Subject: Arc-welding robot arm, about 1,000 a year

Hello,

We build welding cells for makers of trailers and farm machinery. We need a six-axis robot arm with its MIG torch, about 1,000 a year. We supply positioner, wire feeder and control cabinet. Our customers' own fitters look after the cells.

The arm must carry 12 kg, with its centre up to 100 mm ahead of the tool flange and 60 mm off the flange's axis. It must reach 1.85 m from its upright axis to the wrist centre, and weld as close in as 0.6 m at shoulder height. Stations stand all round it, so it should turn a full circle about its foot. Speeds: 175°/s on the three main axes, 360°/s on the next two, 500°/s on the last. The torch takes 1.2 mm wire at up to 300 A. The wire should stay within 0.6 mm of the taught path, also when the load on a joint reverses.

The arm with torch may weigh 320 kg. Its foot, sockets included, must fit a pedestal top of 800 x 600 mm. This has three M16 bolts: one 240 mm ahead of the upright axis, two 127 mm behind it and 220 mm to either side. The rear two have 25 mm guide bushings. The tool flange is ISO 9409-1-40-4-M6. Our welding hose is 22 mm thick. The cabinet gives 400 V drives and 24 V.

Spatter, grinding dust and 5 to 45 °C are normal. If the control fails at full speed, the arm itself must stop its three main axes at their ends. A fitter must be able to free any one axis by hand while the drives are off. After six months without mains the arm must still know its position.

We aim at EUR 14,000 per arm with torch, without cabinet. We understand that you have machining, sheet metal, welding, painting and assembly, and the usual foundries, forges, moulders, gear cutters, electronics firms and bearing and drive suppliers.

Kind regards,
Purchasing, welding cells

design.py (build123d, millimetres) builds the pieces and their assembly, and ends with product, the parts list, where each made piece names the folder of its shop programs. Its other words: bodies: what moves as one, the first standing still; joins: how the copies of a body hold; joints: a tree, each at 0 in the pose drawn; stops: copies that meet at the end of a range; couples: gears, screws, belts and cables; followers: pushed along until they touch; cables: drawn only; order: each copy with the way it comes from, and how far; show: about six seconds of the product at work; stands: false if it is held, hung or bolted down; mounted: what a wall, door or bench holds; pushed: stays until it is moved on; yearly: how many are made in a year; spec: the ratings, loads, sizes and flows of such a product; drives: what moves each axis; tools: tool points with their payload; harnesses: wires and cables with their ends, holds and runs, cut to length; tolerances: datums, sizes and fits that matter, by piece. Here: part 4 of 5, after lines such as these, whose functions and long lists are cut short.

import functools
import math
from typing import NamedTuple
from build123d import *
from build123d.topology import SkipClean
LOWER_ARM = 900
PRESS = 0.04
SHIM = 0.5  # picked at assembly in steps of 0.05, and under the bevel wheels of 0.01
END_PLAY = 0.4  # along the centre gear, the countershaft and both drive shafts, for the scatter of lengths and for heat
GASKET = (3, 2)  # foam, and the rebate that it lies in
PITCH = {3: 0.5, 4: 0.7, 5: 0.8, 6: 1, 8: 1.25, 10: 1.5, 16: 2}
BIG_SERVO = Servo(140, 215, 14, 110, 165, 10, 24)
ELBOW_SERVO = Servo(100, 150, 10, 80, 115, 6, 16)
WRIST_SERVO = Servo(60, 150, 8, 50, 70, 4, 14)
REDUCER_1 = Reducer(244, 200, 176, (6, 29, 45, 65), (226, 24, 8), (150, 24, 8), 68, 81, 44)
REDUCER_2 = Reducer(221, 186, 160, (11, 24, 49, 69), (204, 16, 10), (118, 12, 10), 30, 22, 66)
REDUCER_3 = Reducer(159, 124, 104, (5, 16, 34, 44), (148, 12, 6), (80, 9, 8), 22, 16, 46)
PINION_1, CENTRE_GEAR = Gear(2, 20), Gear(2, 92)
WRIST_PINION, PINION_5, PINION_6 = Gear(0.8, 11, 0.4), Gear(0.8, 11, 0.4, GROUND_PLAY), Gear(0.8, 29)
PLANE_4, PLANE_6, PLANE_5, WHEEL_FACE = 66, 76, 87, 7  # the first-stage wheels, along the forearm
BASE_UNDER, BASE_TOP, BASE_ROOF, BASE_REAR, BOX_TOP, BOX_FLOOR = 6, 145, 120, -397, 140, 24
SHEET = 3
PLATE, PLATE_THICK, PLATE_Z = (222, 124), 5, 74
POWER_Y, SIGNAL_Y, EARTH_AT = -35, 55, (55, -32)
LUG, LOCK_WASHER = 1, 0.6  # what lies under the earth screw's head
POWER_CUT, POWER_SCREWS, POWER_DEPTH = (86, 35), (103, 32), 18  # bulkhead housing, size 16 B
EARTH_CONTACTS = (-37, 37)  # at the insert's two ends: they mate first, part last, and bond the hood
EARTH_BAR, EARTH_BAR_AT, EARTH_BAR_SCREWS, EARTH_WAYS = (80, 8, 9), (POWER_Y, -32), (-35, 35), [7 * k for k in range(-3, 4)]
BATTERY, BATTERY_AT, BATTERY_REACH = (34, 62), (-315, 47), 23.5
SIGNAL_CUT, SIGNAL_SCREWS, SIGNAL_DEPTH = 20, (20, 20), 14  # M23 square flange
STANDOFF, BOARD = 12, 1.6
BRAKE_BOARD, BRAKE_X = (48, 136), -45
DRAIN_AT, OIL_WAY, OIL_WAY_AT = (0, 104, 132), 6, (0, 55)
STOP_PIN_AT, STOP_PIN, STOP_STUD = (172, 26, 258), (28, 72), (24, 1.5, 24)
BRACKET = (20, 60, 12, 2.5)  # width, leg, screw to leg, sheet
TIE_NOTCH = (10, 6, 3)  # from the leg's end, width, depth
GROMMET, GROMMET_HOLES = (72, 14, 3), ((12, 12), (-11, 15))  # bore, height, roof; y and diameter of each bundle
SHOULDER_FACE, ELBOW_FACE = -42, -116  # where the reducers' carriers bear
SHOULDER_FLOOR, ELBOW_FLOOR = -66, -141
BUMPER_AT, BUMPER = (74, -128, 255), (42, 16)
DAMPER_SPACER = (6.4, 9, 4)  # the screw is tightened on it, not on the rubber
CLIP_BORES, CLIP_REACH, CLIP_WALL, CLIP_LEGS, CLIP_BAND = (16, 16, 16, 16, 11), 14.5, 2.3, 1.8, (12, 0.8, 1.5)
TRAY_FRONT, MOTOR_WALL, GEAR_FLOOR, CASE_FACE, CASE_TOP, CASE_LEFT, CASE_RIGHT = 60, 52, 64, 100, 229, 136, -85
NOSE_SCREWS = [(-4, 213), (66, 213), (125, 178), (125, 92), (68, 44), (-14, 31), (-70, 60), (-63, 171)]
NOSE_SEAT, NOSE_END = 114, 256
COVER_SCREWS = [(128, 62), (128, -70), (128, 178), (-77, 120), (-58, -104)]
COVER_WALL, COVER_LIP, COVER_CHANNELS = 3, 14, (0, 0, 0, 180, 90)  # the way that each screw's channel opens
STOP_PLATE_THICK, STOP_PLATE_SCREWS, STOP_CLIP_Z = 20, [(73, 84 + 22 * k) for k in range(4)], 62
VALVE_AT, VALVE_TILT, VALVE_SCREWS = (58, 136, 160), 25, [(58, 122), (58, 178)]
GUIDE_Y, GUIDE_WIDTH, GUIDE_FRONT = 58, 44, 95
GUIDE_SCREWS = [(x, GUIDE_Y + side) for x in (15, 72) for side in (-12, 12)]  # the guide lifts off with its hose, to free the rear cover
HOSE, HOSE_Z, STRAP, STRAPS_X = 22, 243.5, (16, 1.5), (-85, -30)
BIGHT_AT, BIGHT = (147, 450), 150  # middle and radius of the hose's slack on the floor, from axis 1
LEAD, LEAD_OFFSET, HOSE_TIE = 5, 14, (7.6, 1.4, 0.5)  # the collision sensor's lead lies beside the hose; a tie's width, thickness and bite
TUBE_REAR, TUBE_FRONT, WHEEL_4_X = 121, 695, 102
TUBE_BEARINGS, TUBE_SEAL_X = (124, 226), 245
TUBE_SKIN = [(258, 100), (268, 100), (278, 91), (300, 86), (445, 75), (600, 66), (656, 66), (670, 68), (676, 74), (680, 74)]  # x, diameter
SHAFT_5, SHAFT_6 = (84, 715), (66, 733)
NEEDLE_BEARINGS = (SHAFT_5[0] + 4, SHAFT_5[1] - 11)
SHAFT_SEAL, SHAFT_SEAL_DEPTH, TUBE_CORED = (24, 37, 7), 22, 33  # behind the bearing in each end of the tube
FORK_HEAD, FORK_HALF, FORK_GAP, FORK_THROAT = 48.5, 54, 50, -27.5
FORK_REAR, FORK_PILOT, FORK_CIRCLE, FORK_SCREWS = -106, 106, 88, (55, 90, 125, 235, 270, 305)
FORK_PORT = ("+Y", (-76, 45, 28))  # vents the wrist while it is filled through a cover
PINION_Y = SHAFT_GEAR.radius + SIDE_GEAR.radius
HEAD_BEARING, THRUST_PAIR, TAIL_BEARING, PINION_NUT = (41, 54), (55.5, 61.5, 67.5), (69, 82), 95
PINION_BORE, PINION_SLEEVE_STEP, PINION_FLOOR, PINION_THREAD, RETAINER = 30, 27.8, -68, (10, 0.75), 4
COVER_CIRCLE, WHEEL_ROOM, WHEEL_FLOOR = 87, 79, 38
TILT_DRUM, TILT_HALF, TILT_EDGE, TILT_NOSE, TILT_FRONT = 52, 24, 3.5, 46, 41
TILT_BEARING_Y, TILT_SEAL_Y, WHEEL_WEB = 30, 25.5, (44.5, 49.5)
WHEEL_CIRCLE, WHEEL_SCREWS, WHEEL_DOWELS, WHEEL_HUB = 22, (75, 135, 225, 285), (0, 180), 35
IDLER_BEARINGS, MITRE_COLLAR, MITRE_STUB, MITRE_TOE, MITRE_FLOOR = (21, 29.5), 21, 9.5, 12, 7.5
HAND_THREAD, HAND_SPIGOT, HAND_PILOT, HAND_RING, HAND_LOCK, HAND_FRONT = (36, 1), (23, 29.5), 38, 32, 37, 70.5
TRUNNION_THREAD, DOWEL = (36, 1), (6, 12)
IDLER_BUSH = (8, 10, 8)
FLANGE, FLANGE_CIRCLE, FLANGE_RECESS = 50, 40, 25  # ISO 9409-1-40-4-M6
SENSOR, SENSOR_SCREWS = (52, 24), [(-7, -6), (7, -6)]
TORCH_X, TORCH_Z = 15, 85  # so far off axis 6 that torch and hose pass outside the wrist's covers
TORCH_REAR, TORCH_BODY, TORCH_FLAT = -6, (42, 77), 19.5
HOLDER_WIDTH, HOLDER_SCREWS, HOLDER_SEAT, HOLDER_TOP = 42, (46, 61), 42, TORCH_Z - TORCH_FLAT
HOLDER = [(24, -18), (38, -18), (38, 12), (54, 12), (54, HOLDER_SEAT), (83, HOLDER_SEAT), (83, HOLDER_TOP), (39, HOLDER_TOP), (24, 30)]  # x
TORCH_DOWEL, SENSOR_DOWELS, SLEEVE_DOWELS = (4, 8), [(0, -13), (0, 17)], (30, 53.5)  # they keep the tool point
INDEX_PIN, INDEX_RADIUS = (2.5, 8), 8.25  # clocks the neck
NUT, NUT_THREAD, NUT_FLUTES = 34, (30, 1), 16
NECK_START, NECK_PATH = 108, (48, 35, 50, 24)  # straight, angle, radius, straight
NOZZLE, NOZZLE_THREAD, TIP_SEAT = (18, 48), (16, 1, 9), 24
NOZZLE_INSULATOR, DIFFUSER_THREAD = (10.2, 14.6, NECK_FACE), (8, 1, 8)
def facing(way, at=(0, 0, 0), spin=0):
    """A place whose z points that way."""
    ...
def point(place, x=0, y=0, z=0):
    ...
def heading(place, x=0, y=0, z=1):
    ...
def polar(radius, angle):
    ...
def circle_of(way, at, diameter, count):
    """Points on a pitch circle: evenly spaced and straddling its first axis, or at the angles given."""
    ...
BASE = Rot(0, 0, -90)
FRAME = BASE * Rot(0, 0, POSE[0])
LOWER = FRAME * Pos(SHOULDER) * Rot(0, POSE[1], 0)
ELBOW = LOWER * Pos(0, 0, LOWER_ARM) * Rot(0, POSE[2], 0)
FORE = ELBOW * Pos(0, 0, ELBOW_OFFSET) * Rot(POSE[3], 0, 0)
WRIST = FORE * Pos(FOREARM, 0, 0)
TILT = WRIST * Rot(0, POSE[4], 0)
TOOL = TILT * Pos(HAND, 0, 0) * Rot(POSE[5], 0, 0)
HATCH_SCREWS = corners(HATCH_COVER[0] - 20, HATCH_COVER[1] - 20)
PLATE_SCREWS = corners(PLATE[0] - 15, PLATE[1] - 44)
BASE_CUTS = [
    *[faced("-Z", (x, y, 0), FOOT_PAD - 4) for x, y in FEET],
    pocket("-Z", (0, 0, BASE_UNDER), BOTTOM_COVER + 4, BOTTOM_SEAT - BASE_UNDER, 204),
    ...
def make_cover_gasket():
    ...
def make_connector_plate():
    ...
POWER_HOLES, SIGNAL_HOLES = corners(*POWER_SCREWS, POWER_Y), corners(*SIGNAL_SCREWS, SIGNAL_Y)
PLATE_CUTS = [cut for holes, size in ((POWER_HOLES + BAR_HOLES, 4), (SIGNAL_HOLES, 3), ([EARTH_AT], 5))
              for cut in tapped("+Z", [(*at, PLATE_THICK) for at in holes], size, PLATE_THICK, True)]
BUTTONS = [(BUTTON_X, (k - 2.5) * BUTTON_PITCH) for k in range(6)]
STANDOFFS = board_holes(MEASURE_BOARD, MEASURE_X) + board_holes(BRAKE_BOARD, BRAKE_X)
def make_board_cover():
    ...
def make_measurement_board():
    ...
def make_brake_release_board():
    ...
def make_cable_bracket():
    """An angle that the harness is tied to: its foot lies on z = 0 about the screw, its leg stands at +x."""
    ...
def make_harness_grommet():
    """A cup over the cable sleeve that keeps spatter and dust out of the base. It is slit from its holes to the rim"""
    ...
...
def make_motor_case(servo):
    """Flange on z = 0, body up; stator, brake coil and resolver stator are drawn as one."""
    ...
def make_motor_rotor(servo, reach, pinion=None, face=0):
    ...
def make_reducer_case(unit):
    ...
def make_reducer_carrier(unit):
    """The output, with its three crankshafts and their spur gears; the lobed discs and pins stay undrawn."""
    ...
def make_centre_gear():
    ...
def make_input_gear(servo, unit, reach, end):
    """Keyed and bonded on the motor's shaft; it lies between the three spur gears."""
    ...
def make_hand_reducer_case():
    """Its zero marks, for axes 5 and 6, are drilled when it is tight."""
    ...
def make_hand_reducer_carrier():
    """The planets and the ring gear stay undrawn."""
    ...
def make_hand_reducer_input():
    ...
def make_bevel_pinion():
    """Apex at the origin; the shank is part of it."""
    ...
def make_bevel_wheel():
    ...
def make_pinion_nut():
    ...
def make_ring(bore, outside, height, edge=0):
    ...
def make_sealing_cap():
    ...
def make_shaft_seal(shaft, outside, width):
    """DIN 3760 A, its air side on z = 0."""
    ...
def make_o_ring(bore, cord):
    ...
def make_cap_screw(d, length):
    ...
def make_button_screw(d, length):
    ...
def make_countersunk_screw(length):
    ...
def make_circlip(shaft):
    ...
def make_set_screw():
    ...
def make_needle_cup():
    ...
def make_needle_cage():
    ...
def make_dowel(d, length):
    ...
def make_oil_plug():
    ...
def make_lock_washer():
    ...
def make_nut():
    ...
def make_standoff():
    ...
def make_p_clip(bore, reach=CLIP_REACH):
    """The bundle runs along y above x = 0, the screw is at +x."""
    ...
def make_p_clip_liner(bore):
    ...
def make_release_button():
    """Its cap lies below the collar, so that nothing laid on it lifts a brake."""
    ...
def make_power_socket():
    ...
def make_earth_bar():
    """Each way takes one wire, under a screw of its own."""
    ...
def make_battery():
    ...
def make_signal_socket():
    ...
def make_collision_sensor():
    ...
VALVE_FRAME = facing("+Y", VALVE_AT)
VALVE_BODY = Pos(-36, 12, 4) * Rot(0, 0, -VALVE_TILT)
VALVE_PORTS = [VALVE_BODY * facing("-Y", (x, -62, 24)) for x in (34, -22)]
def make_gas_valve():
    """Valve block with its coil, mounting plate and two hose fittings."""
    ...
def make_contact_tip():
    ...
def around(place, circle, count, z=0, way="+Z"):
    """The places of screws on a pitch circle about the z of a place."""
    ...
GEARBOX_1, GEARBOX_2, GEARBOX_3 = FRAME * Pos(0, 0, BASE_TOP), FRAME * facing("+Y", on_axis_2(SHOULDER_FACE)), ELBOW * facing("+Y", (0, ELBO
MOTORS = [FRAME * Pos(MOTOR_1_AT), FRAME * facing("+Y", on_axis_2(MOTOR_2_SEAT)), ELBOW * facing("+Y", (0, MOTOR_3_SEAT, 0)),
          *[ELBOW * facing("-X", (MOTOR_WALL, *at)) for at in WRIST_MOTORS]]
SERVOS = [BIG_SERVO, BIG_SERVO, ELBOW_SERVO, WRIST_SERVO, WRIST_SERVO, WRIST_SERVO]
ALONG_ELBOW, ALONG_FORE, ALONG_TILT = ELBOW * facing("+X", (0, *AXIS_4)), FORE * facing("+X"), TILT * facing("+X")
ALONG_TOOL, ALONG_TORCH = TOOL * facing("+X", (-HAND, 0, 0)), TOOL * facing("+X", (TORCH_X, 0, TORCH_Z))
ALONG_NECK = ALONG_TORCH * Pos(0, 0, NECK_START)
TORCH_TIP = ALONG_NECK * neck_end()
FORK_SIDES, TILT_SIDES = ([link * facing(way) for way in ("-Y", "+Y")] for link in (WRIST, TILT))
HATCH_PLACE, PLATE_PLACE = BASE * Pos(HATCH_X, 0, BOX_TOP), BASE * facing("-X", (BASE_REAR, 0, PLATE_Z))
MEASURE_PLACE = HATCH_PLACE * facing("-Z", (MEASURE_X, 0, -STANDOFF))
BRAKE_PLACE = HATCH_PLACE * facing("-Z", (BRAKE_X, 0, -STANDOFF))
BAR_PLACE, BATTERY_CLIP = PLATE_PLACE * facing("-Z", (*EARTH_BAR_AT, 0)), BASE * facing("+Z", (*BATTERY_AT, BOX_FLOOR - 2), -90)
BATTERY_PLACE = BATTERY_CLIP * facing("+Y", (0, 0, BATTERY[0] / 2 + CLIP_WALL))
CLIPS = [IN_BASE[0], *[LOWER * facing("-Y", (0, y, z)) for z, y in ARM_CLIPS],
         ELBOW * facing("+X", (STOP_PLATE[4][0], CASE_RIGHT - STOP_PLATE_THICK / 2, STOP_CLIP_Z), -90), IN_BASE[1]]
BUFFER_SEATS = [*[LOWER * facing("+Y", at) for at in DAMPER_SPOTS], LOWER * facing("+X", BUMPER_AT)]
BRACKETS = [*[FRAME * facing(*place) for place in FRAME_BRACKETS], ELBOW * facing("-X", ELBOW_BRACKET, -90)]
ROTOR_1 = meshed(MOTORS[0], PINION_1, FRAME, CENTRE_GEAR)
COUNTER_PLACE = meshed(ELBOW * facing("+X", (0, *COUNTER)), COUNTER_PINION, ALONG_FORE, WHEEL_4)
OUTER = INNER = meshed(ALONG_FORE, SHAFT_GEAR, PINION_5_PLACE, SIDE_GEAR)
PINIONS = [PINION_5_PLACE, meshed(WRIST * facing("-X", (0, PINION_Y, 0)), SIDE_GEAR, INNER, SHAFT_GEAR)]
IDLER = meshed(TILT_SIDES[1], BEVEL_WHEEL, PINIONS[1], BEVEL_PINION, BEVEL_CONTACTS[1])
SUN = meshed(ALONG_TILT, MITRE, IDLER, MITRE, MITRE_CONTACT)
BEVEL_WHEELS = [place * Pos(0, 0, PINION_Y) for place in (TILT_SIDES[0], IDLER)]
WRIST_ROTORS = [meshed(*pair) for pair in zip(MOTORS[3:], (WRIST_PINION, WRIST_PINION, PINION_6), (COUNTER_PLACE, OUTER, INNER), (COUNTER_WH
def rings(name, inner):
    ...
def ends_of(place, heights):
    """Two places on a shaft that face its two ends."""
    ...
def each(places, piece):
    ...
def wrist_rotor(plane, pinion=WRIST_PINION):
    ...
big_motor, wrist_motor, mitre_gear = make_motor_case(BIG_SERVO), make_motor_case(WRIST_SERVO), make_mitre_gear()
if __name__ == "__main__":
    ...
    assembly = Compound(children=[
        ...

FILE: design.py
        PLATE_PLACE * make_connector_plate(),  # Connector plate-1
        *each([PLATE_PLACE * Pos(*at, PLATE_THICK) for at in PLATE_SCREWS], make_cap_screw(5, 12)),  # Plate screw
        PLATE_PLACE * Pos(POWER_Y, 0, PLATE_THICK) * make_power_socket(),  # Power socket-1
        PLATE_PLACE * Pos(SIGNAL_Y, 0, PLATE_THICK) * make_signal_socket(),  # Signal socket-1
        *each([PLATE_PLACE * Pos(*at, PLATE_THICK + 4) for at in POWER_HOLES], make_cap_screw(4, 8)),  # Power socket screw
        *each([PLATE_PLACE * Pos(*at, PLATE_THICK + 4) for at in SIGNAL_HOLES], make_cap_screw(3, 8)),  # Signal socket screw
        PLATE_PLACE * facing("-Z", (*EARTH_AT, -LUG)) * make_lock_washer(),  # Earth lock washer-1
        PLATE_PLACE * facing("-Z", (*EARTH_AT, -LUG - LOCK_WASHER)) * make_cap_screw(5, 16),  # Earth screw-1
        PLATE_PLACE * Pos(*EARTH_AT, PLATE_THICK) * make_nut(),  # Earth nut-1
        BAR_PLACE * make_earth_bar(),  # Earth bar-1
        *each([BAR_PLACE * Pos(x, 0, EARTH_BAR[2]) for x in EARTH_BAR_SCREWS], make_cap_screw(4, 14)),  # Earth bar screw
        BATTERY_PLACE * make_battery(),  # Battery-1
        BATTERY_CLIP * make_p_clip(BATTERY[0], BATTERY_REACH),  # Large P-clip-1
        BATTERY_CLIP * make_p_clip_liner(BATTERY[0]),  # Large P-clip liner-1
        BATTERY_CLIP * Pos(BATTERY_REACH, 0, CLIP_LEGS) * make_cap_screw(5, 10),  # Large clip screw-1
        HATCH_PLACE * Pos(0, 0, -GASKET[1]) * make_cover_gasket(),  # Cover gasket-1
        HATCH_PLACE * make_board_cover(),  # Board cover-1
        *each([HATCH_PLACE * Pos(*at, SHEET) for at in HATCH_SCREWS], make_cap_screw(5, 12)),  # Board cover screw
        *each([HATCH_PLACE * Pos(*at, -STANDOFF) for at in STANDOFFS], make_standoff()),  # Standoff
        *each([HATCH_PLACE * Pos(*at, SHEET) for at in STANDOFFS], make_cap_screw(3, 8)),  # Standoff screw
        *each([HATCH_PLACE * facing("-Z", (*at, -STANDOFF - BOARD)) for at in STANDOFFS], make_cap_screw(3, 6)),  # Board screw
        MEASURE_PLACE * make_measurement_board(),  # Measurement board-1
        BRAKE_PLACE * make_brake_release_board(),  # Brake release board-1
        *each([HATCH_PLACE * Pos(BRAKE_X + x, y, -STANDOFF) for x, y in BUTTONS], make_release_button()),  # Release button
        *each(CLIPS[:-1], make_p_clip(CLIP_BORES[0])),  # P-clip
        *each(CLIPS[:-1], make_p_clip_liner(CLIP_BORES[0])),  # P-clip liner
        CLIPS[-1] * make_p_clip(CLIP_BORES[-1]),  # Small P-clip-1
        CLIPS[-1] * make_p_clip_liner(CLIP_BORES[-1]),  # Small P-clip liner-1
        *each([place * Pos(CLIP_REACH, 0, CLIP_LEGS) for place in CLIPS], make_cap_screw(5, 10)),  # Clip screw
        *each(BRACKETS, make_cable_bracket()),  # Cable bracket
        *each([place * Pos(0, 0, BRACKET[3]) for place in BRACKETS], make_cap_screw(5, 12)),  # Bracket screw

        GEARBOX_1 * make_reducer_case(REDUCER_1),  # Reducer 1 case-1
        BASE * Pos(0, 0, BASE_TOP) * make_reducer_carrier(REDUCER_1),  # Reducer 1 carrier-1
        FRAME * make_centre_gear(),  # Reducer 1 centre gear-1
        GEARBOX_1 * Pos(0, 0, REDUCER_1.heights[2] - 0.75) * make_o_ring(REDUCER_1.case, 2),  # Reducer 1 O-ring-1
        *each(around(GEARBOX_1, *REDUCER_1.case_screws[:2], REDUCER_1.heights[1], "-Z"), make_cap_screw(8, 30)),  # Reducer 1 screw
        *rings("6816-2RS", False),  # Centre bearing outer
        *rings("6816-2RS", True),  # Centre bearing inner
        FRAME * facing("-Z", (0, 0, GROMMET_Z)) * make_shaft_seal(65, 85, 10),  # Sleeve seal-1
        FRAME * make_frame(),  # Frame-1
        FRAME * Pos(0, 0, GROMMET_Z) * make_harness_grommet(),  # Harness grommet-1
        FRAME * facing("-Z", STOP_PIN_AT) * make_stop_pin(),  # Stop pin-1
        MOTORS[0] * big_motor,  # Motor 1-1
        ROTOR_1 * make_motor_rotor(BIG_SERVO, 54, PINION_1, 18),  # Motor 1 rotor-1
        MOTORS[1] * big_motor,  # Motor 2-1
        MOTORS[1] * make_motor_rotor(BIG_SERVO, 26),  # Motor 2 rotor-1
        *each([place * Pos(0, 0, 0.75) for place in MOTORS[:2]], make_o_ring(BIG_SERVO.pilot + 2, 2)),  # Main motor O-ring
        *each([p for place in MOTORS[:2] for p in around(place, BIG_SERVO.circle, 4, BIG_SERVO.flange)], make_cap_screw(10, 25)),  # Main motor screw
        *each([*[FRAME * facing(*port) for port in FRAME_PORTS], *[ELBOW * facing(*port) for port in ELBOW_PORTS],
               *[place * Pos(0, 0, COVER_TOP) for place in FORK_SIDES], BASE * facing("+Y", DRAIN_AT), WRIST * facing(*FORK_PORT)], make_oil_plug()),  # Oil plug

        GEARBOX_2 * make_reducer_case(REDUCER_2),  # Reducer 2 case-1
        LOWER * facing("+Y", (0, SHOULDER_FACE, 0)) * make_reducer_carrier(REDUCER_2),  # Reducer 2 carrier-1
        MOTORS[1] * make_input_gear(BIG_SERVO, REDUCER_2, 26, 45),  # Reducer 2 input gear-1
        GEARBOX_2 * Pos(0, 0, REDUCER_2.heights[2] - 0.75) * make_o_ring(REDUCER_2.case, 2),  # Reducer 2 O-ring-1
        *each(around(GEARBOX_2, *REDUCER_2.case_screws[:2], REDUCER_2.heights[1], "-Z"), make_cap_screw(10, 40)),  # Reducer 2 screw
        LOWER * make_lower_arm(),  # Lower arm-1
        *each([LOWER * facing(cut.way, cut.at) for cut in HUB_HOLES], make_sealing_cap()),  # Sealing cap
        *each([LOWER * facing(cut.way, cut.at) * Pos(0, 0, -0.75) for cut in HUB_GROOVES], make_o_ring(62, 2)),  # Hub O-ring
        *each([LOWER * facing("-Y", (x, SHOULDER_FLOOR, z)) for x, _, z in SHOULDER_SCREWS], make_cap_screw(10, 40)),  # Shoulder screw
        *each([LOWER * facing("-Y", (x, ELBOW_FLOOR, z)) for x, _, z in ELBOW_SCREWS], make_cap_screw(8, 40)),  # Elbow screw
        *each([LOWER * facing("+Y", at, 180 * (at[0] < 0)) for at in DAMPER_SPOTS], make_damper()),  # Damper
        LOWER * facing("+X", BUMPER_AT) * make_bumper(),  # Bumper-1
        *each(BUFFER_SEATS, make_ring(*DAMPER_SPACER)),  # Damper spacer
        *each([place * Pos(0, 0, DAMPER_SPACER[2]) for place in BUFFER_SEATS], make_ring(6.4, 12, 1.6)),  # Damper washer
        *each([place * Pos(0, 0, DAMPER_SPACER[2] + 1.6) for place in BUFFER_SEATS], make_cap_screw(6, 16)),  # Damper screw

        GEARBOX_3 * make_reducer_case(REDUCER_3),  # Reducer 3 case-1
        LOWER * facing("+Y", (0, ELBOW_FACE, LOWER_ARM)) * make_reducer_carrier(REDUCER_3),  # Reducer 3 carrier-1
        MOTORS[2] * make_input_gear(ELBOW_SERVO, REDUCER_3, 16, 31),  # Reducer 3 input gear-1
        GEARBOX_3 * Pos(0, 0, REDUCER_3.heights[2] - 0.75) * make_o_ring(REDUCER_3.case, 2),  # Reducer 3 O-ring-1
        *each(around(GEARBOX_3, *REDUCER_3.case_screws[:2], REDUCER_3.heights[1], "-Z"), make_cap_screw(6, 40)),  # Reducer 3 screw
        ELBOW * facing("+Y") * make_motor_adapter(),  # Motor adapter-1
        MOTORS[2] * make_motor_case(ELBOW_SERVO),  # Motor 3-1
        MOTORS[2] * make_motor_rotor(ELBOW_SERVO, 16),  # Motor 3 rotor-1
        MOTORS[2] * Pos(0, 0, 0.75) * make_o_ring(ELBOW_SERVO.pilot + 2, 2),  # Motor 3 O-ring-1
        *each(around(MOTORS[2], ELBOW_SERVO.circle, 4, ELBOW_SERVO.flange), make_cap_screw(6, 20)),  # Motor 3 screw
        ELBOW * make_elbow_housing(),  # Elbow housing-1
        ELBOW * make_nose(),  # Nose-1
        *each([ELBOW * facing("+X", at) * Pos(0, 0, -8) for at in NOSE_DOWELS], make_dowel(6, 16)),  # Nose dowel
        *each([ELBOW * facing("+X", (NOSE_SEAT, *at)) for at in NOSE_SCREWS], make_cap_screw(6, 25)),  # Nose screw
        ELBOW * make_rear_cover(),  # Rear cover-1
        *each([ELBOW * facing("-X", (-COVER_WALL, *at)) for at in COVER_SCREWS], make_cap_screw(5, 12)),  # Rear cover screw
        ELBOW * facing("-Y", (0, CASE_RIGHT, 0)) * make_stop_plate(),  # Stop plate-1
        *each([ELBOW * facing("-Y", (x, CASE_RIGHT - STOP_PLATE_THICK, z)) for x, z in STOP_PLATE_SCREWS], make_cap_screw(10, 40)),  # Stop plate screw

        MOTORS[3] * wrist_motor,  # Motor 4-1
        WRIST_ROTORS[0] * wrist_rotor(PLANE_4),  # Motor 4 rotor-1
        MOTORS[4] * wrist_motor,  # Motor 5-1
        WRIST_ROTORS[1] * wrist_rotor(PLANE_5, PINION_5),  # Motor 5 rotor-1
        MOTORS[5] * wrist_motor,  # Motor 6-1
        WRIST_ROTORS[2] * wrist_rotor(PLANE_6, PINION_6),  # Motor 6 rotor-1
        *each([place * Pos(0, 0, 0.75) for place in MOTORS[3:]], make_o_ring(WRIST_SERVO.pilot + 2, 2)),  # Wrist motor O-ring
        *each([p for place in MOTORS[3:] for p in around(place, WRIST_SERVO.circle, 4, WRIST_SERVO.flange)], make_cap_screw(4, 14)),  # Wrist motor screw
        COUNTER_PLACE * make_countershaft(),  # Countershaft-1
        COUNTER_PLACE * make_counter_wheel(),  # Counter wheel-1
        COUNTER_PLACE * facing("-Z", (0, 0, PLANE_4)) * make_circlip(15),  # Counter circlip-1
        *rings("6900", False),  # Counter bearing outer
        *rings("6900", True),  # Counter bearing inner
        ALONG_FORE * make_forearm_tube(),  # Forearm tube-1
        ALONG_FORE * make_axis_4_wheel(),  # Axis 4 wheel-1
        ALONG_FORE * Pos(0, 0, TUBE_BEARINGS[0] - SHIM) * make_ring(70.1, 90, SHIM),  # Tube shim-1
        *each([ALONG_FORE * facing("-Z", cut.at) for cut in WHEEL_4_CUTS], make_cap_screw(6, 30)),  # Wheel screw
        *rings("71914", False),  # Tube bearing outer
        *rings("71914", True),  # Tube bearing inner
        ALONG_ELBOW * facing("-Z", (0, 0, TUBE_SEAL_X + 10)) * make_shaft_seal(80, 100, 10),  # Tube seal-1
        OUTER * make_outer_shaft(),  # Outer shaft-1
        OUTER * make_axis_5_wheel(),  # Axis 5 wheel-1
        OUTER * make_axis_5_gear(),  # Axis 5 gear-1
        *rings("6004", False),  # Shaft bearing outer
        *rings("6004", True),  # Shaft bearing inner
        *each(ends_of(ALONG_FORE, SHAFT_SEALS), make_shaft_seal(*SHAFT_SEAL)),  # Shaft seal
        *each(ends_of(OUTER, OUTER_CLIPS), make_circlip(20)),  # Large circlip
        OUTER * facing("-Z", (0, 0, NEEDLE_BEARINGS[0] - 0.5)) * make_shaft_seal(10, 14, 3),  # Inner seal-1
        INNER * make_inner_shaft(),  # Inner shaft-1
        INNER * make_axis_6_wheel(),  # Axis 6 wheel-1
        INNER * make_axis_6_gear(),  # Axis 6 gear-1
        *each([OUTER * Pos(0, 0, x) for x in NEEDLE_BEARINGS], make_needle_cup()),  # Needle cup
        *each([INNER * Pos(0, 0, x) for x in NEEDLE_BEARINGS], make_needle_cage()),  # Needle cage
        *each([INNER * Pos(0, 0, x) for x in (SHAFT_5[0] - 1, SHAFT_5[1] + END_PLAY / 2)], make_ring(10.1, 19, 1 - END_PLAY / 2)),  # Thrust washer
        *each(ends_of(INNER, INNER_CLIPS), make_circlip(10)),  # Small circlip

        WRIST * make_wrist_fork(),  # Wrist fork-1
        ALONG_FORE * Pos(0, 0, TUBE_FRONT - 3.3) * make_o_ring(102, 2),  # Wrist O-ring-1
        *each(around(ALONG_FORE, FORK_CIRCLE, FORK_SCREWS, TUBE_SKIN[-1][0], "-Z"), make_ring(6.7, 11, 1)),  # Sealing washer
        *each(around(ALONG_FORE, FORK_CIRCLE, FORK_SCREWS, TUBE_SKIN[-1][0] - 1, "-Z"), make_cap_screw(6, 25)),  # Wrist screw
        *each(PINIONS, make_bevel_pinion()),  # Bevel pinion
        *each(PINIONS, make_pinion_spacer()),  # Pinion spacer
        *each(PINIONS, make_bearing_spacer()),  # Bearing spacer
        PINIONS[0] * make_long_pinion_sleeve(),  # Long pinion sleeve-1
        PINIONS[1] * make_short_pinion_sleeve(),  # Short pinion sleeve-1
        PINIONS[0] * make_side_gear_5(),  # Side gear 5-1
        PINIONS[1] * make_side_gear_6(),  # Side gear 6-1
        *each([place * Pos(0, 0, PINION_NUT) for place in PINIONS], make_pinion_nut()),  # Pinion nut
        *rings("71901", False),  # Pinion bearing outer
        *rings("71901", True),  # Pinion bearing inner
        *rings("NA4903", False),  # Needle bearing outer
        *rings("NA4903", True),  # Needle bearing inner
        *rings("NA4901", False),  # Tail bearing outer
        *rings("NA4901", True),  # Tail bearing inner
        WRIST * facing("-X", (PINION_FLOOR, 0, 0)) * make_bearing_retainer(),  # Bearing retainer-1
        *each([WRIST * facing("-X", (PINION_FLOOR - RETAINER, *at)) for at in RETAINER_SCREWS], make_countersunk_screw(10)),  # Retainer screw
        *each(BEVEL_WHEELS, make_bevel_wheel()),  # Bevel wheel
        *each([place * Pos(0, 0, WHEEL_SEAT - PINION_Y) for place in BEVEL_WHEELS], make_bevel_shim()),  # Bevel shim
        *each([p for place in (TILT_SIDES[0], IDLER) for p in around(place, WHEEL_CIRCLE, WHEEL_DOWELS, WHEEL_WEB[1], "-Z")], make_dowel(*DOWEL)),  # Wheel dowel
        *each(FORK_SIDES, make_wrist_cover()),  # Wrist cover
        *each([place * Pos(0, 0, COVER_RING) for place in FORK_SIDES], make_o_ring(76, 1.5)),  # Cover O-ring
        *each([p for place in FORK_SIDES for p in around(place, COVER_CIRCLE, 8, FORK_HALF + 3)], make_cap_screw(4, 10)),  # Wrist cover screw
        *rings("71808", False),  # Tilt bearing outer
        *rings("71808", True),  # Tilt bearing inner
        *each([place * Pos(0, 0, TILT_SEAL_Y) for place in FORK_SIDES], make_shaft_seal(40, 47, 4)),  # Tilt seal
        TILT * make_tilt_body(),  # Tilt body-1
        TILT_SIDES[0] * make_drive_trunnion(),  # Drive trunnion-1
        TILT_SIDES[0] * Pos(0, 0, TRUNNION_RING) * make_o_ring(32, 1.5),  # Trunnion O-ring-1
        TILT_SIDES[0] * Pos(-WHEEL_CIRCLE / 2, 0, TRUNNION_FOOT - DOWEL[1] / 2) * make_dowel(*DOWEL),  # Trunnion dowel-1
        *each(around(TILT_SIDES[0], WHEEL_CIRCLE, WHEEL_SCREWS, WHEEL_WEB[1]), make_cap_screw(5, 40)),  # Trunnion screw
        TILT_SIDES[1] * make_hollow_trunnion(),  # Hollow trunnion-1
        TILT_SIDES[1] * Pos(0, 0, HOLLOW_THREAD + 0.6) * make_o_ring(34, 1),  # Hollow trunnion O-ring-1
        TILT_SIDES[1] * Pos(0, 0, BEARING_FACE) * make_trunnion_shim(),  # Trunnion shim-1
        IDLER * make_idler_shaft(),  # Idler shaft-1
        TILT_SIDES[1] * facing("-Z", (0, 0, MITRE_FLOOR)) * make_ring(IDLER_BUSH[0], IDLER_BUSH[1] + PRESS, IDLER_BUSH[2], 0.3),  # Idler bush-1
        *each(around(IDLER, WHEEL_CIRCLE, WHEEL_SCREWS, WHEEL_WEB[1]), make_cap_screw(5, 12)),  # Idler screw
        *rings("6902", False),  # Idler bearing outer
        *rings("6902", True),  # Idler bearing inner
        *each([IDLER, SUN], mitre_gear),  # Mitre gear
        *each([place * Pos(0, 0, MITRE_BACK) for place in (IDLER, SUN)], make_ring(15.1, 21, SHIM)),  # Mitre shim
        *each([place * facing("-Z", (0, 0, MITRE_TOE)) for place in (IDLER, SUN)], make_circlip(12)),  # Mitre circlip
        ALONG_TILT * make_hand_reducer_case(),  # Reducer 6 case-1
        ALONG_TOOL * make_hand_reducer_carrier(),  # Reducer 6 carrier-1
        SUN * make_hand_reducer_input(),  # Reducer 6 input gear-1
        ALONG_TILT * Pos(0, 0, HAND_RING) * make_o_ring(35, 1.5),  # Reducer 6 O-ring-1
        TILT * facing("-Z", (HAND_LOCK, 0, -TILT_NOSE / 2)) * make_set_screw(),  # Reducer 6 set screw-1
        ALONG_TOOL * make_tool_flange(),  # Tool flange-1
        ALONG_TOOL * facing("-Z", HAND_DOWEL) * make_dowel(*TORCH_DOWEL),  # Carrier dowel-1
        *each([ALONG_TOOL * Pos(at) for at in HAND_SCREWS], make_button_screw(4, 12)),  # Flange screw

        ALONG_TOOL * Pos(FLANGE_DOWEL) * Pos(0, 0, -DOWEL[1] / 2) * make_dowel(*DOWEL),  # Flange dowel-1
        TOOL * facing("+X") * make_collision_sensor(),  # Collision sensor-1
        *each(around(TOOL * facing("+X"), FLANGE_CIRCLE, 4, 6), make_cap_screw(6, 16)),  # Tool screw
        TOOL * make_torch_holder(),  # Torch holder-1
        *each([TOOL * facing("+X", (HOLDER[1][0], *at)) for at in SENSOR_SCREWS], make_cap_screw(6, 25)),  # Holder screw
        *each([TOOL * facing("-Z", (TORCH_X + x, 0, HOLDER_SEAT)) for x in HOLDER_SCREWS], make_cap_screw(5, 30)),  # Sleeve screw
        *each([TOOL * facing("+X", (SENSOR[1] - TORCH_DOWEL[1] / 2, *at)) for at in SENSOR_DOWELS], make_dowel(*TORCH_DOWEL)),  # Holder dowel
        *each([TOOL * Pos(TORCH_X + x, 0, HOLDER_TOP - TORCH_DOWEL[1] / 2) for x in SLEEVE_DOWELS], make_dowel(*TORCH_DOWEL)),  # Sleeve dowel
        ALONG_TORCH * make_torch_sleeve(),  # Torch sleeve-1
        ALONG_TORCH * make_torch_bush(),  # Torch bush-1
        ALONG_TORCH * make_torch_inner_tube(),  # Torch inner tube-1
        ALONG_TORCH * make_torch_washer(),  # Torch washer-1
        ALONG_TORCH * facing("-Z", (0, 0, TORCH_WASHER.outside[0][0])) * make_circlip(18),  # Torch circlip-1
        ALONG_TORCH * Pos(INDEX_AT) * Pos(0, 0, -INDEX_PIN[1] / 2) * make_dowel(*INDEX_PIN),  # Index pin-1
        ALONG_TORCH * make_neck_fitting(),  # Neck fitting-1
        ALONG_TORCH * Pos(0, 0, NECK_RING) * make_o_ring(9, 1.5),  # Neck O-ring-1
        ALONG_TORCH * make_neck_boot(),  # Neck boot-1
        ALONG_TORCH * make_neck_nut(),  # Neck nut-1
        ALONG_NECK * make_swan_neck(),  # Swan neck-1

        ALONG_NECK * make_neck_sleeving(),  # Neck sleeving-1
        ALONG_NECK * make_neck_jacket(),  # Neck jacket-1
        TORCH_TIP * make_diffuser_socket(),  # Diffuser socket-1
        TORCH_TIP * make_ring(*NOZZLE_INSULATOR),  # Nozzle insulator-1
        TORCH_TIP * make_gas_diffuser(),  # Gas diffuser-1
        TORCH_TIP * make_nozzle_ring(),  # Nozzle ring-1
        TORCH_TIP * Pos(0, 0, TIP_SEAT) * make_contact_tip(),  # Contact tip-1
        TORCH_TIP * make_gas_nozzle(),  # Gas nozzle-1

        ELBOW * Pos(0, GUIDE_Y, 0) * make_guide_floor(),  # Guide floor-1
        *each([ELBOW * facing("-Y", (0, y, 0)) for y in (GUIDE_Y - GUIDE_WIDTH / 2, GUIDE_Y + GUIDE_WIDTH / 2 + SHEET)], make_guide_cheek()),  # Guide cheek
        *each([ELBOW * Pos(*at, CASE_TOP + SHEET) for at in GUIDE_SCREWS], make_button_screw(6, 12)),  # Guide screw
        *each([ELBOW * Pos(x, GUIDE_Y, 0) for x in STRAPS_X], make_hose_strap()),  # Hose strap
        *each([link * place for _, link, place in HOSE_TIES], make_hose_tie()),  # Hose tie
        ELBOW * VALVE_FRAME * make_gas_valve(),  # Gas valve-1
        *each([ELBOW * facing("+Y", (x, CASE_LEFT + 4, z)) for x, z in VALVE_SCREWS], make_cap_screw(5, 12)),  # Valve screw
    ])


# ================================================================ wiring
BRAKE_AMPS = (0.8, 0.8, 0.6, 0.3, 0.3, 0.3)
MOTOR_WIRES = [*[("1.5 mm2", 7.5)] * 2, ("AWG18", 3.2), *[("AWG20", 1.2)] * 3]  # size, rated amps
ROBOT_WIRE = "PTFE flex 600 V"
PHASE_COLOURS = {"U": "black", "V": "brown", "W": "grey", "PE": "green-yellow"}
PHASE_PINS, BRAKE_PINS = (1, 3, 4, 6), (2, 5)  # at the motors: phases and earth; the brake's 24 V and 0 V
SERIAL_PINS = {1: "+24V", 5: "GND", 2: "SDI+", 6: "SDI-", 3: "SDO+", 7: "SDO-", 4: "SCREEN"}  # on the board, pair by pair
SIGNAL_PINS = [*"123456", "shell"]  # all screens are earthed at the signal socket's shell
PAIR_COLOURS = ["white", "brown", "green", "yellow", "grey", "pink", "black"]  # the last is the sleeved drain wire of the screen
SOCKET_COLUMNS = {1: 6, 2: 7, 3: 0, 4: 1, 5: 2, 6: 3, "B": 4}  # the power socket: one column for each motor's phases, and one for the brakes
BAR_WAYS = {1: 5, 2: 6, 3: 1, 4: 2, 5: 3, 6: 4, "S": 0}  # the earth bar: one way for each motor, and one for the socket
TIE_HEIGHT = BRACKET[2] + BRACKET[3] + 8.5


def resolver_pins(axis):
    """A resolver's three pairs and its screen, in the 14-way plug that it shares with another. A winding's ends lie opposite each other."""
    second, windings = 1 - axis % 2, (f"EXC{(axis + 1) // 2}", f"SIN{axis}", f"COS{axis}")
    return {3 * second + k + 7 * row: winding + end for k, winding in enumerate(windings, 1) for row, end in enumerate("PN")} | {7 + 7 * second: "SCREEN"}


def way(link, *spots):
    return [point(link, *at) for at in spots]


def lead_end(copy, by, place, **more):
    return {"on": copy, "by": by, "at": point(place), "out": heading(place), "row": heading(place, 1, 0, 0), **more}


def socket_end(columns, rows="UVW"):
    back = PLATE_PLACE * facing("-Z", (POWER_Y, 0, PLATE_THICK - POWER_DEPTH))
    across = {column: 7 * (SOCKET_COLUMNS[column] - 3.5) for column in columns}
    pins = {f"{row}{column}": point(back, x, 7 * (k - 1.5)) for column, x in across.items() for k, row in enumerate(rows)}
    return lead_end("Power socket-1", "ferrule", back * Pos(sum(across.values()) / len(across), 0), pins=pins)


def earth_terminal(side):
    """One of the two screw terminals of the socket's earth contacts."""
    return lead_end("Power socket-1", "ferrule", PLATE_PLACE * facing("-Z", (POWER_Y + EARTH_CONTACTS[side], 0, PLATE_THICK - POWER_DEPTH - 5)))


def bar_end(users):
    face, across = BAR_PLACE * Pos(0, 0, EARTH_BAR[2]), {str(user): EARTH_WAYS[BAR_WAYS[user]] for user in users}
    return lead_end("Earth bar-1", "ferrule", face * Pos(sum(across.values()) / len(across), 0), pins={user: point(face, x) for user, x in across.items()})


def p_clip(number):
    return ["Small P-clip-1", "Small P-clip liner-1"] if number == len(CLIPS) else [f"P-clip-{number}", f"P-clip liner-{number}"]


def clip_hold(number):
    place, liner = CLIPS[number - 1], p_clip(number)[1]
    return {"by": liner, "at": point(place, z=CLIP_BORES[number - 1] / 2 + CLIP_WALL), "along": heading(place, 0, 1, 0), "after": liner}


def grommet_hold(number):
    at = point(FRAME, 0, GROMMET_HOLES[number - 1][0], GROMMET_Z + GROMMET[1] - GROMMET[2] / 2)
    return {"by": "Harness grommet-1", "at": at, "along": heading(FRAME), "after": "Harness grommet-1"}


def tie_hold(number):
    place = BRACKETS[number - 1]
    return {"tie": f"Cable bracket-{number}", "at": point(place, TIE_HEIGHT, 0, BRACKET[1] - TIE_NOTCH[0]), "along": heading(place)}


def motor_harness(name, axes, plug, after, holds, runs):
    """Power, brake and resolver wires of some axes, from the socket and the boards' plugs to the motors."""
    ends = {"power": socket_end(axes), "earth": bar_end(axes), "brakes": {"board": "Brake release board-1", "ref": plug, "keyed": "marked with its brakes"}}
    wires, cables = [], []
    for k, axis in enumerate(axes):
        (size, amps), pair = MOTOR_WIRES[axis - 1], (axis + 1) // 2
        ends[f"resolvers {pair}"] = {"board": "Measurement board-1", "ref": f"J{pair + 1}", "keyed": f"marked {2 * pair - 1}-{2 * pair}"}
        for end, kind, place in zip("mr", ("M17 6" if axis < 3 else "M12 power 6", "M12 8"), servo_sockets(SERVOS[axis - 1])):
            ends[f"{end}{axis}"] = lead_end(f"Motor {axis}-1", kind, MOTORS[axis - 1] * place, keyed=f"marked {axis}")
        wires += [[f"{net}{axis}", f"earth.{axis}" if net == "PE" else f"power.{net}{axis}", f"m{axis}.{pin}", f"{size} {ROBOT_WIRE} {colour}", amps * (net != "PE")]
                  for (net, colour), pin in zip(PHASE_COLOURS.items(), PHASE_PINS)]
        wires += [[net, f"brakes.{k + 1 + row * len(axes)}", f"m{axis}.{BRAKE_PINS[row]}", f"AWG22 {ROBOT_WIRE} {colour}", BRAKE_AMPS[axis - 1]]
                  for row, (net, colour) in enumerate(((f"BRAKE{axis}", "red"), ("0V", "blue")))]
        cores = [[net, str(pin), str(n + 1), PAIR_COLOURS[n], 0.02] for n, (pin, net) in enumerate(resolver_pins(axis).items())]
        cables.append({"kind": "7x0.14 screened robot cable, three twisted pairs and drain wire", "d": 5, "from": f"resolvers {pair}", "to": f"r{axis}", "cores": cores})
    return {"name": name, "after": after, "ends": ends, "holds": holds, "runs": runs, "wires": wires, "cables": cables}


def valve_line(name, by, place, length, spots, joins, **cable):
    """From the gas valve to where it joins the hose pack, at some x and going forward or back."""
    x, forward = joins
    pack = {"by": "open", "body": "elbow", "at": point(ELBOW, x, GUIDE_Y + 4, 256), "out": heading(ELBOW, -0.96 * forward, 0.28, 0)}
    return {"name": name, "ends": {"valve": lead_end("Gas valve-1", by, ELBOW * VALVE_FRAME * place), "pack": pack},
            "runs": [["valve", length, *way(ELBOW, *spots), "pack"]], "cables": [{"from": "valve", "to": "pack", **cable}]}


def sleeved(colour, *runs):
    return [{"via": run, "cover": f"{colour} sleeve"} for run in runs]


def in_base(side, *pairs):
    """The plugs can be put in under the lifted board cover. From clip to grommet the wires lie loose and greased in a spiral,
    which winds up and opens like a clock spring as axis 1 turns."""
    radius = 84 - 15 * side
    spiral = [(*polar(radius - 4 * k, 45 * k - 90), z) for k, z in enumerate((32, 26, 24, 24, 24, 26, 32, 44, 60))]
    loop = way(BASE, (-200, 22 * side - 4, 40), (-130, 16 * side - 36, 46), *spiral, (*polar(32 - 6 * side, -45), 88), *[(*polar(12, 90 * side - 30), z) for z in (135, 200)])
    return [["power", 150, "base"], ["earth", 168, "base"], ["brakes", 148, "base"], *[[f"resolvers {pair}", 135, "base"] for pair in pairs],
            ["base", 990 - 95 * side, *loop, "grommet"]]


SIGNAL_BACK = PLATE_PLACE * facing("-Z", (SIGNAL_Y, 0, PLATE_THICK - SIGNAL_DEPTH))
HARNESSES = [
    motor_harness("Axes 1-2", (1, 2), "J2", "@sockets", {"base": clip_hold(5), "grommet": grommet_hold(1), "frame": tie_hold(2)}, [
        *in_base(1, 1),
        *sleeved("orange", ["grommet", 175, *way(FRAME, (10, 28, 335), (36, 68, 340)), "frame"],
                 ["frame", 685, *way(FRAME, (20, 185, 312), (-80, 160, 262), (-200, 125, 245), (-280, 70, 300), (-298, 42, 420)), "m1"],
                 ["frame", 635, *way(FRAME, (20, 175, 322), (-80, 145, 280), (-190, 115, 268), (-260, 50, 320), (-275, 10, 430)), "r1"],
                 ["frame", 295, *way(FRAME, (35, 190, 335), (-20, 245, 365), (-30, 262, 410)), "m2"],
                 ["frame", 250, *way(FRAME, (40, 185, 338), (-5, 238, 365), (-10, 260, 405)), "r2"])]),
    motor_harness("Axes 3-6", (3, 4, 5, 6), "J3", "@sockets",
                  {"base": clip_hold(1), "grommet": grommet_hold(2), "frame": tie_hold(1), "shoulder": clip_hold(2), "arm": clip_hold(3), "elbow": clip_hold(4),
                   "housing": tie_hold(3), "fan": {"at": point(ELBOW, -150, -30, 72), "along": heading(ELBOW, -0.6, 0, 0.8)}}, [
        *in_base(-1, 2, 3),
        *sleeved("black", ["grommet", 150, *way(FRAME, (12, -34, 322), (36, -74, 325)), "frame",
                           415, *way(FRAME, (62, -165, 315), (85, -218, 360), (185, -225, 490)), "shoulder",
                           660, *way(LOWER, (0, -187, 215), (0, -165, 290), (0, -148, 380), (0, -152, 560), (0, -175, 660), (0, -202, 735)), "arm",
                           470, *way(LOWER, (0, -218, 850), (30, -280, 885)), *way(ELBOW, (130, -265, 50), (175, -170, 62)), "elbow"]),
        *sleeved("orange", ["elbow", 350, *way(ELBOW, (168, -58, 42), (150, -34, -5), (112, -4, -54), (50, 16, -66)), "housing",
                            200, *way(ELBOW, (-95, 5, -48), (-120, -22, 10)), "fan"]),
        *[{"via": ["housing", length, *way(ELBOW, (-100, 36, -54), (-130, 72, z / 2 - 20), (-105, 94, z)), end], "cover": "ties"}
          for end, z, length in (("m3", 16, 210), ("r3", -16, 195))],
        *[{"via": ["fan", length, *way(ELBOW, (-190, -30 + (y + 30) / 6, 120), (-195, -30 + (y + 30) * 0.7, (z + 170) / 2), (-150, y, z)), f"{end}{axis}"], "cover": "ties"}
          for axis, (y, z), length in zip((4, 5, 6), WRIST_MOTORS, (225, 210, 225)) for end in "mr"]]),
    {"name": "Brake supply", "after": "@sockets", "ends": {"power": socket_end("B", "PRN"), "board": {"board": "Brake release board-1", "ref": "J1"}},
     "runs": [["power", 110, "board"]],
     "wires": [[net, f"power.{row}B", f"board.{pin}", f"0.75 mm2 {colour}", sum(BRAKE_AMPS)]
               for pin, (net, row, colour) in enumerate((("+24V_BRAKE", "P", "red"), ("RELEASE", "R", "white"), ("0V", "N", "blue")), 1)]},
    {"name": "Motors' earth", "after": "@sockets", "runs": [["power", 60, "bar"]], "wires": [["PE", "power.1", "bar.S", "2.5 mm2 green-yellow"]],
     "ends": {"power": earth_terminal(0), "bar": bar_end("S")}},
    {"name": "Battery lead", "after": "@battery", "runs": [["pack", 180, "board"]],
     "ends": {"pack": lead_end("Battery-1", "lead", BATTERY_PLACE * Pos(0, 0, BATTERY[1] / 2)), "board": {"board": "Measurement board-1", "ref": "BT1"}},
     "wires": [["CELL", "pack.1", "board.1", "AWG24 red", 0.15], ["GND", "pack.2", "board.2", "AWG24 black", 0.15]]},
    {"name": "Earth", "after": "@sockets", "runs": [["power", 85, "stud"]], "wires": [["PE", "power.1", "stud.1", "2.5 mm2 green-yellow"]],
     "ends": {"power": earth_terminal(1),
              "stud": lead_end("Connector plate-1", "ring M5", PLATE_PLACE * facing("-X", (*EARTH_AT, 0)), row=heading(PLATE_PLACE, z=-1))}},
    {"name": "Serial link", "after": "@sockets", "runs": [["socket", 155, "board"]],
     "ends": {"socket": lead_end("Signal socket-1", "solder", SIGNAL_BACK, pins={pin: point(SIGNAL_BACK, *polar(5, 50 * k)) for k, pin in enumerate(SIGNAL_PINS)}),
              "board": {"board": "Measurement board-1", "ref": "J1", "keyed": "marked SERIAL"}},
     "cables": [{"kind": "7x0.14 screened cable, three twisted pairs and drain wire", "d": 5, "from": "socket", "to": "board",
                 "cores": [[net, contact, str(pin), colour, 0.1] for (pin, net), contact, colour in zip(SERIAL_PINS.items(), SIGNAL_PINS, PAIR_COLOURS)]}]},
    valve_line("Gas to the torch", "fitting", VALVE_PORTS[0], 155, [(12, 145, 254), (35, 100, 268)], (95, 1), kind="PU hose 6x4 black", d=6),
    valve_line("Gas supply", "fitting", VALVE_PORTS[1], 200, [(-48, 150, 240), (-100, 105, 262)], (-170, -1), kind="PU hose 6x4 black", d=6),
    valve_line("Valve lead", "spade 6.3", VALVE_BODY * facing("-X", (-52, 0, 20)), 295, [(-70, 156, 125), (-115, 148, 180), (-160, 115, 248)], (-225, -1),
               kind="2x0.5 cable", d=4.8, cores=[["GAS", "1", "1", "brown", 0.35], ["GAS_0V", "2", "2", "blue", 0.35]])]


def tied(number, aside=0):
    body, link, place = HOSE_TIES[number - 1]
    return body, link * place, (aside, 0, 0), (0, 0, 1)


def over_the_elbow(aside=0):
    """From the floor through the guide to the forearm."""
    y = GUIDE_Y + aside
    bight = [("frame", FRAME, (*beside(BIGHT_AT, BIGHT, angle), 12 + aside), (*polar(1, angle - 90), 0)) for angle in (180, 135, 90, 45, 0)]
    return [*bight, ("frame", FRAME, (295, 293 + aside, 145), (0, -0.2, 1)), tied(1, aside), tied(2, aside),
            ("elbow", ELBOW, (-516, y, -62), (-0.26, 0, 0.97)), ("elbow", ELBOW, (-547, y, 52), (-0.26, 0, 0.97)), ("elbow", ELBOW, (-526, y, 179), (0.55, 0, 0.84)),
            tied(3, aside), *[("elbow", ELBOW, (x, y, HOSE_Z), (1, 0, 0)) for x in (-215, -150, *STRAPS_X, 15)], tied(4, aside),
            ("elbow", ELBOW, (200, y + 15, 248), (0.95, 0.14, -0.27)), tied(5, aside)]


# The torch's hose pack is a Bowden conduit for the welding wire, with current and gas round it.
# It bows out freely beside the forearm, in a sweep of about 150 radius, and that slack follows the wrist.
# With it on, programs keep axes 4 and 6 to half a turn each way, and fold axis 5 no more than 60 degrees toward the side that the torch is on.
# Only the guide's straps hold it; the ties just bind the sensor's lead to it. As the elbow rises, it lifts out of a bight on the floor
HOSE_PACK = [*over_the_elbow(), ("forearm", FORE, (487, 121, 23), (1, 0.14, -0.08)), ("forearm", FORE, (627, 142, 25), (0.99, 0.08, 0.11)), tied(6),
             ("forearm", FORE, (790, 99, 50), (0.85, -0.53, -0.01)), ("forearm", FORE, (845, 65, 35), (0.77, -0.47, -0.43)),
             ("tool", ALONG_TORCH, (0, 0, TORCH_REAR), (0, 0, 1)), ("tool", ALONG_TORCH, (0, 0, 8), (0, 0, 1))]
# The collision sensor's lead is tied to it, and goes to the cabinet's stop chain; its two cores and plug aren't listed
SENSOR_LEAD = [*over_the_elbow(LEAD_OFFSET), ("forearm", FORE, (500, 126, -2), (1, 0.12, -0.05)), tied(6, LEAD_OFFSET),
               ("forearm", FORE, (790, 90, 39), (0.86, -0.5, 0)), ("forearm", FORE, (852, 62, 10), (0.55, -0.3, -0.78)),
               ("tool", TOOL, (12, *polar(SENSOR[0] / 2, 20)), (0.4, *polar(-1, 20)))]
LINER = [HOSE_PACK[-1], ("tool", ALONG_TORCH, (0, 0, NECK_START + NECK_PATH[0]), (0, 0, 1)),
         *[("tool", TORCH_TIP, (0, 0, z), (0, 0, 1)) for z in (-NECK_PATH[3], TIP_SEAT - 6)]]
WELDING_WIRE = [LINER[-1], ("tool", TORCH_TIP, (0, 0, NOZZLE[1] + 10), (0, 0, 1))]
CABLES = [{"d": d, "finish": finish, "through": [[body, point(link, *at), heading(link, *along)] for body, link, at, along in line]}
          for d, finish, line in ((HOSE, "black rubber", HOSE_PACK), (LEAD, "black rubber", SENSOR_LEAD), (4, "steel", LINER), (1.2, "copper", WELDING_WIRE))]


# ================================================================ the product
ORANGE, RED = "#f2701d paint", "#d8231f paint"
GEAR_STEEL, IRON, ALLOY, BRASS, PLAIN = "case-hardening steel 16MnCr5", "ductile iron", "alloy steel 42CrMo4", "brass C360", "mild steel S235"
MADE = {"Base": (IRON, ORANGE), "Frame": (IRON, ORANGE), "Lower arm": (IRON, ORANGE), "Forearm tube": (IRON, ORANGE),
        "Elbow housing": ("aluminium A356", ORANGE), "Nose": ("aluminium A356", ORANGE), "Rear cover": ("PC-ABS V0", "#f2701d plastic"),
        "Wrist fork": ("cast steel", ORANGE), "Tilt body": ("cast steel", ORANGE), "Wrist cover": ("aluminium 6061-T6", ORANGE),
        "Bottom cover": (PLAIN, "zinc steel"), "Connector plate": (PLAIN, "zinc steel"), "Board cover": (PLAIN, ORANGE),
        "Cable bracket": ("steel DC01", ORANGE), "Stop plate": (PLAIN, "blackened steel"), "Bearing retainer": (ALLOY, "blackened steel"),
        "Guide floor": ("structural steel S355", RED), "Guide cheek": ("structural steel S355", RED),
        "Measurement board": ("FR4", "green"), "Brake release board": ("FR4", "green"),
        "Cable sleeve": ("steel C45", "blackened steel"), "Stop pin": (ALLOY, "zinc steel"), "Motor adapter": ("aluminium 6061-T6", ORANGE),
        "Damper": ("rubber NBR", "#e8701f rubber"), "Bumper": ("rubber NBR", "black rubber"),
        **dict.fromkeys(("Axis 4 wheel", "Axis 5 wheel", "Axis 6 wheel", "Counter wheel", "Countershaft", "Axis 5 gear", "Axis 6 gear", "Side gear 5", "Side gear 6"),
                        (GEAR_STEEL, "steel")),
        **dict.fromkeys(("Outer shaft", "Drive trunnion", "Hollow trunnion", "Idler shaft"), (ALLOY, "steel")),
        "Inner shaft": ("steel C45", "steel"), "Tool flange": (ALLOY, "nickel"),
        **dict.fromkeys(("Pinion spacer", "Bearing spacer", "Long pinion sleeve", "Short pinion sleeve"), ("free-cutting steel 11SMnPb30", "steel")),
        "Torch holder": ("aluminium 6061-T6", "#a08f66 anodised aluminium"), "Torch sleeve": ("aluminium 6061-T6", "#a08f66 anodised aluminium"),
        **dict.fromkeys(("Torch bush", "Torch washer"), ("phenolic laminate", "brown plastic")), "Neck boot": ("phenolic laminate", "black plastic"),
        **dict.fromkeys(("Torch inner tube", "Neck fitting", "Neck nut", "Diffuser socket", "Gas diffuser", "Nozzle ring"), (BRASS, "brass")),
        "Swan neck": ("copper", "copper"), "Neck jacket": ("stainless steel 304", "steel"), "Gas nozzle": ("copper", "nickel"),
        "Stop dog": ("wear steel 450 HB", "blackened steel"), **dict.fromkeys(("Bevel shim", "Trunnion shim"), ("stainless steel 304", "steel")),
        "Harness grommet": ("rubber NBR", "black rubber"),
        **dict.fromkeys(("Cover gasket", "Plate gasket"), ("foam", "black rubber"))}  # closed-cell NBR sponge
# name: standard, copies. Cap screws and the flange's screws are class 12.9, in covers 8.8; from the frame up, all screws go in with medium thread locker.
SCREWS = {"Bottom screw": ("ISO4762 M6x16", 5), "Base washer": ("ISO7089 M8", 24), "Base screw": ("ISO4762 M8x40", 24), "Dog pin": ("ISO2338 8x32", 1),
          "Plate screw": ("ISO4762 M5x12", 4), "Power socket screw": ("ISO4762 M4x8", 4), "Signal socket screw": ("ISO4762 M3x8", 4),
          "Earth screw": ("ISO4762 M5x16", 1), "Earth nut": ("ISO4032 M5", 1), "Earth bar screw": ("ISO4762 M4x14", 2), "Large clip screw": ("ISO4762 M5x10", 1),
          "Board cover screw": ("ISO4762 M5x12", 4), "Standoff screw": ("ISO4762 M3x8", 8), "Board screw": ("ISO4762 M3x6", 8),
          "Clip screw": ("ISO4762 M5x10", 5), "Bracket screw": ("ISO4762 M5x12", 3), "Reducer 1 screw": ("ISO4762 M8x30", 24),
          "Main motor screw": ("ISO4762 M10x25", 8), "Reducer 2 screw": ("ISO4762 M10x40", 16), "Shoulder screw": ("ISO4762 M10x40", 12),
          "Elbow screw": ("ISO4762 M8x40", 9), "Damper washer": ("ISO7089 M6", 5), "Damper screw": ("ISO4762 M6x16", 5), "Reducer 3 screw": ("ISO4762 M6x40", 12),
          "Motor 3 screw": ("ISO4762 M6x20", 4), "Nose dowel": ("ISO2338 6x16", 2), "Nose screw": ("ISO4762 M6x25", 8),
          "Rear cover screw": ("ISO4762 M5x12", 5), "Stop plate screw": ("ISO4762 M10x40", 4), "Wrist motor screw": ("ISO4762 M4x14", 12),
          "Wheel screw": ("ISO4762 M6x30", 8), "Wrist screw": ("ISO4762 M6x25", 6), "Retainer screw": ("ISO10642 M4x10", 4),
          "Wrist cover screw": ("ISO4762 M4x10", 16), "Trunnion dowel": ("ISO2338 6x12", 1), "Trunnion screw": ("ISO4762 M5x40", 4),
          "Idler screw": ("ISO4762 M5x12", 4), "Flange screw": ("ISO7380 M4x12 with thread lock", 4), "Tool screw": ("ISO4762 M6x16", 4),
          "Holder screw": ("ISO4762 M6x25", 2), "Sleeve screw": ("ISO4762 M5x30", 2), "Guide screw": ("ISO7380 M6x12", 4),
          "Valve screw": ("ISO4762 M5x12", 2), "Wheel dowel": ("ISO2338 6x12", 4), "Flange dowel": ("ISO2338 6x12", 1),
          "Holder dowel": ("ISO2338 4x8", 2), "Sleeve dowel": ("ISO2338 4x8", 2), "Index pin": ("ISO2338 2.5x8", 1),
          "Carrier dowel": ("ISO2338 4x8", 1), "Reducer 6 set screw": ("ISO4026 M4x5", 1)}
# Five oil spaces: axes 1, 2, 3, 4 and the wrist. The nose is laid on anaerobic flange sealant, which is no piece
O_RINGS = {"Bottom": "220x5", "Sleeve": "75x2", "Reducer 1": "200x2", "Reducer 2": "186x2", "Reducer 3": "124x2", "Hub": "62x2", "Main motor": "112x2",
           "Motor 3": "82x2", "Wrist motor": "52x2", "Wrist": "102x2", "Cover": "76x1.5", "Trunnion": "32x1.5", "Hollow trunnion": "34x1",
           "Reducer 6": "35x1.5", "Drain": "11x2", "Neck": "9x1.5"}
# name: number, grams, and for each copy what holds its outer and its inner ring
BEARING_USES = {"Centre": ("6816-2RS", 150, [("Frame-1", "Reducer 1 centre gear-1")]),
                "Tube": ("71914", 340, [("Nose-1", "Forearm tube-1")] * 2),
                "Counter": ("6900", 9, [("Elbow housing-1", "Countershaft-1"), ("Nose-1", "Countershaft-1")]),
                "Shaft": ("6004", 69, [("Forearm tube-1", "Outer shaft-1")] * 2),
                "Pinion": ("71901", 11, [("Long pinion sleeve-1", "Bevel pinion-1")] * 2 + [("Short pinion sleeve-1", "Bevel pinion-2")] * 2),
                "Needle": ("NA4903", 37, [("Wrist fork-1", f"Bevel pinion-{k}") for k in (1, 2)]),
                "Tail": ("NA4901", 26, [("Long pinion sleeve-1", "Bevel pinion-1")]),
                "Tilt": ("71808", 31, [("Wrist fork-1", "Drive trunnion-1"), ("Wrist fork-1", "Hollow trunnion-1")]),
                "Idler": ("6902", 16, [("Hollow trunnion-1", "Idler shaft-1")] * 2)}
BEARING_KINDS = {**dict.fromkeys(("71914", "71808", "71901"), "angular contact ball bearing"), **dict.fromkeys(("NA4901", "NA4903"), "needle roller bearing"),
                 "6816-2RS": "sealed ball bearing"}
# watts, rated N m (three times that at peak), the brake's N m, grams
MOTOR_DATA = [*[(3000, 9.55, 22, 13000)] * 2, (1200, 3.8, 6, 5200), *[(400, 1.27, 1.5, 1900)] * 3]


def copies(name, *numbers):
    return [f"{name}-{k}" for k in numbers or range(1, SCREWS[name][1] + 1)]


def ones(*names):
    return [f"{name}-1" for name in names]


def bearing(name, *numbers):
    return copies(f"{name} bearing outer", *numbers) + copies(f"{name} bearing inner", *numbers)


def thread(male, d, pitch, start, end):
    return {"male": male, "d": d, "pitch": pitch, "from": start, "to": end}


def threads(cuts):
    return [thread(False, cut.d, cut.other, cut.at, point(facing(cut.way, cut.at), z=-cut.depth)) for cut in cuts if cut.kind in ("tap", "thread")]


def unit(name, material, finish, grams, **more):
    return {"bought": name, "material": material, "finish": finish, "grams": grams, **more}


def reducer_pieces(number, size, name, grams, gear):
    holes = [thread(False, size.output_screws[2], PITCH[size.output_screws[2]], at, (*at[:2], 19)) for at in circle_of("+Z", (0, 0, 0), *size.output_screws[:2])]
    return {f"Reducer {number} case": unit(name, "steel", ORANGE if number == 1 else "blackened steel", grams[0]),
            f"Reducer {number} carrier": unit(name, "steel", "steel", grams[1], threads=holes),
            f"Reducer {number} {gear} gear": unit(name, "steel", "steel", grams[2])}


PIECES = {name: {"folder": name.lower().replace(" ", "_"), "material": material, "finish": finish} for name, (material, finish) in MADE.items()}
for name, cuts in {"Base": BASE_CUTS, "Frame": FRAME_CUTS, "Lower arm": ARM_CUTS, "Elbow housing": HOUSING_CUTS, "Forearm tube": TUBE_CUTS,
                   "Wrist fork": FORK_CUTS, "Tilt body": TILT_CUTS, "Wrist cover": SIDE_COVER_CUTS, "Connector plate": PLATE_CUTS,
                   "Stop plate": STOP_PLATE_CUTS, "Motor adapter": ADAPTER_CUTS, "Idler shaft": IDLER_CUTS,
                   "Tool flange": FLANGE_CUTS, "Torch sleeve": SLEEVE_CUTS, "Torch inner tube": INNER_TUBE_CUTS, "Gas diffuser": DIFFUSER_CUTS,
                   "Gas nozzle": NOZZLE_CUTS, "Nose": NOSE_CUTS, "Diffuser socket": SOCKET_CUTS}.items():
    PIECES[name]["threads"] = threads(cuts)
PIECES["Stop pin"]["threads"] = [thread(True, *STOP_STUD[:2], (0, 0, -STOP_STUD[2]), (0, 0, -4))]
PIECES["Hollow trunnion"]["threads"] = [thread(True, *TRUNNION_THREAD, (0, 0, HOLLOW_FOOT), (0, 0, HOLLOW_THREAD))]
PIECES["Swan neck"]["set"] = PIECES["Neck jacket"]["set"] = True
PIECES["Gas diffuser"]["threads"].append(thread(True, *DIFFUSER_THREAD[:2], (0, 0, DIFFUSER.outside[0][0]), (0, 0, DIFFUSER.grooves[0][0])))
PIECES["Nozzle ring"]["threads"] = [thread(True, *NOZZLE_THREAD[:2], (0, 0, 0), (0, 0, NOZZLE_SEAT + 1.6))]
PIECES["Torch sleeve"]["threads"] += [thread(True, *NUT_THREAD, (0, 0, SLEEVE_NOSE), (0, 0, SLEEVE_NOSE - 11))]
PIECES["Neck nut"]["threads"] = [thread(False, *NUT_THREAD, *((0, 0, z) for z, _ in NECK_NUT.bore[:2]))]
PIECES |= {name: {"bought": standard} for name, (standard, _) in SCREWS.items()}
PIECES |= {f"{name} O-ring": {"bought": f"ORING {size}", "material": "rubber NBR"} for name, size in O_RINGS.items()}
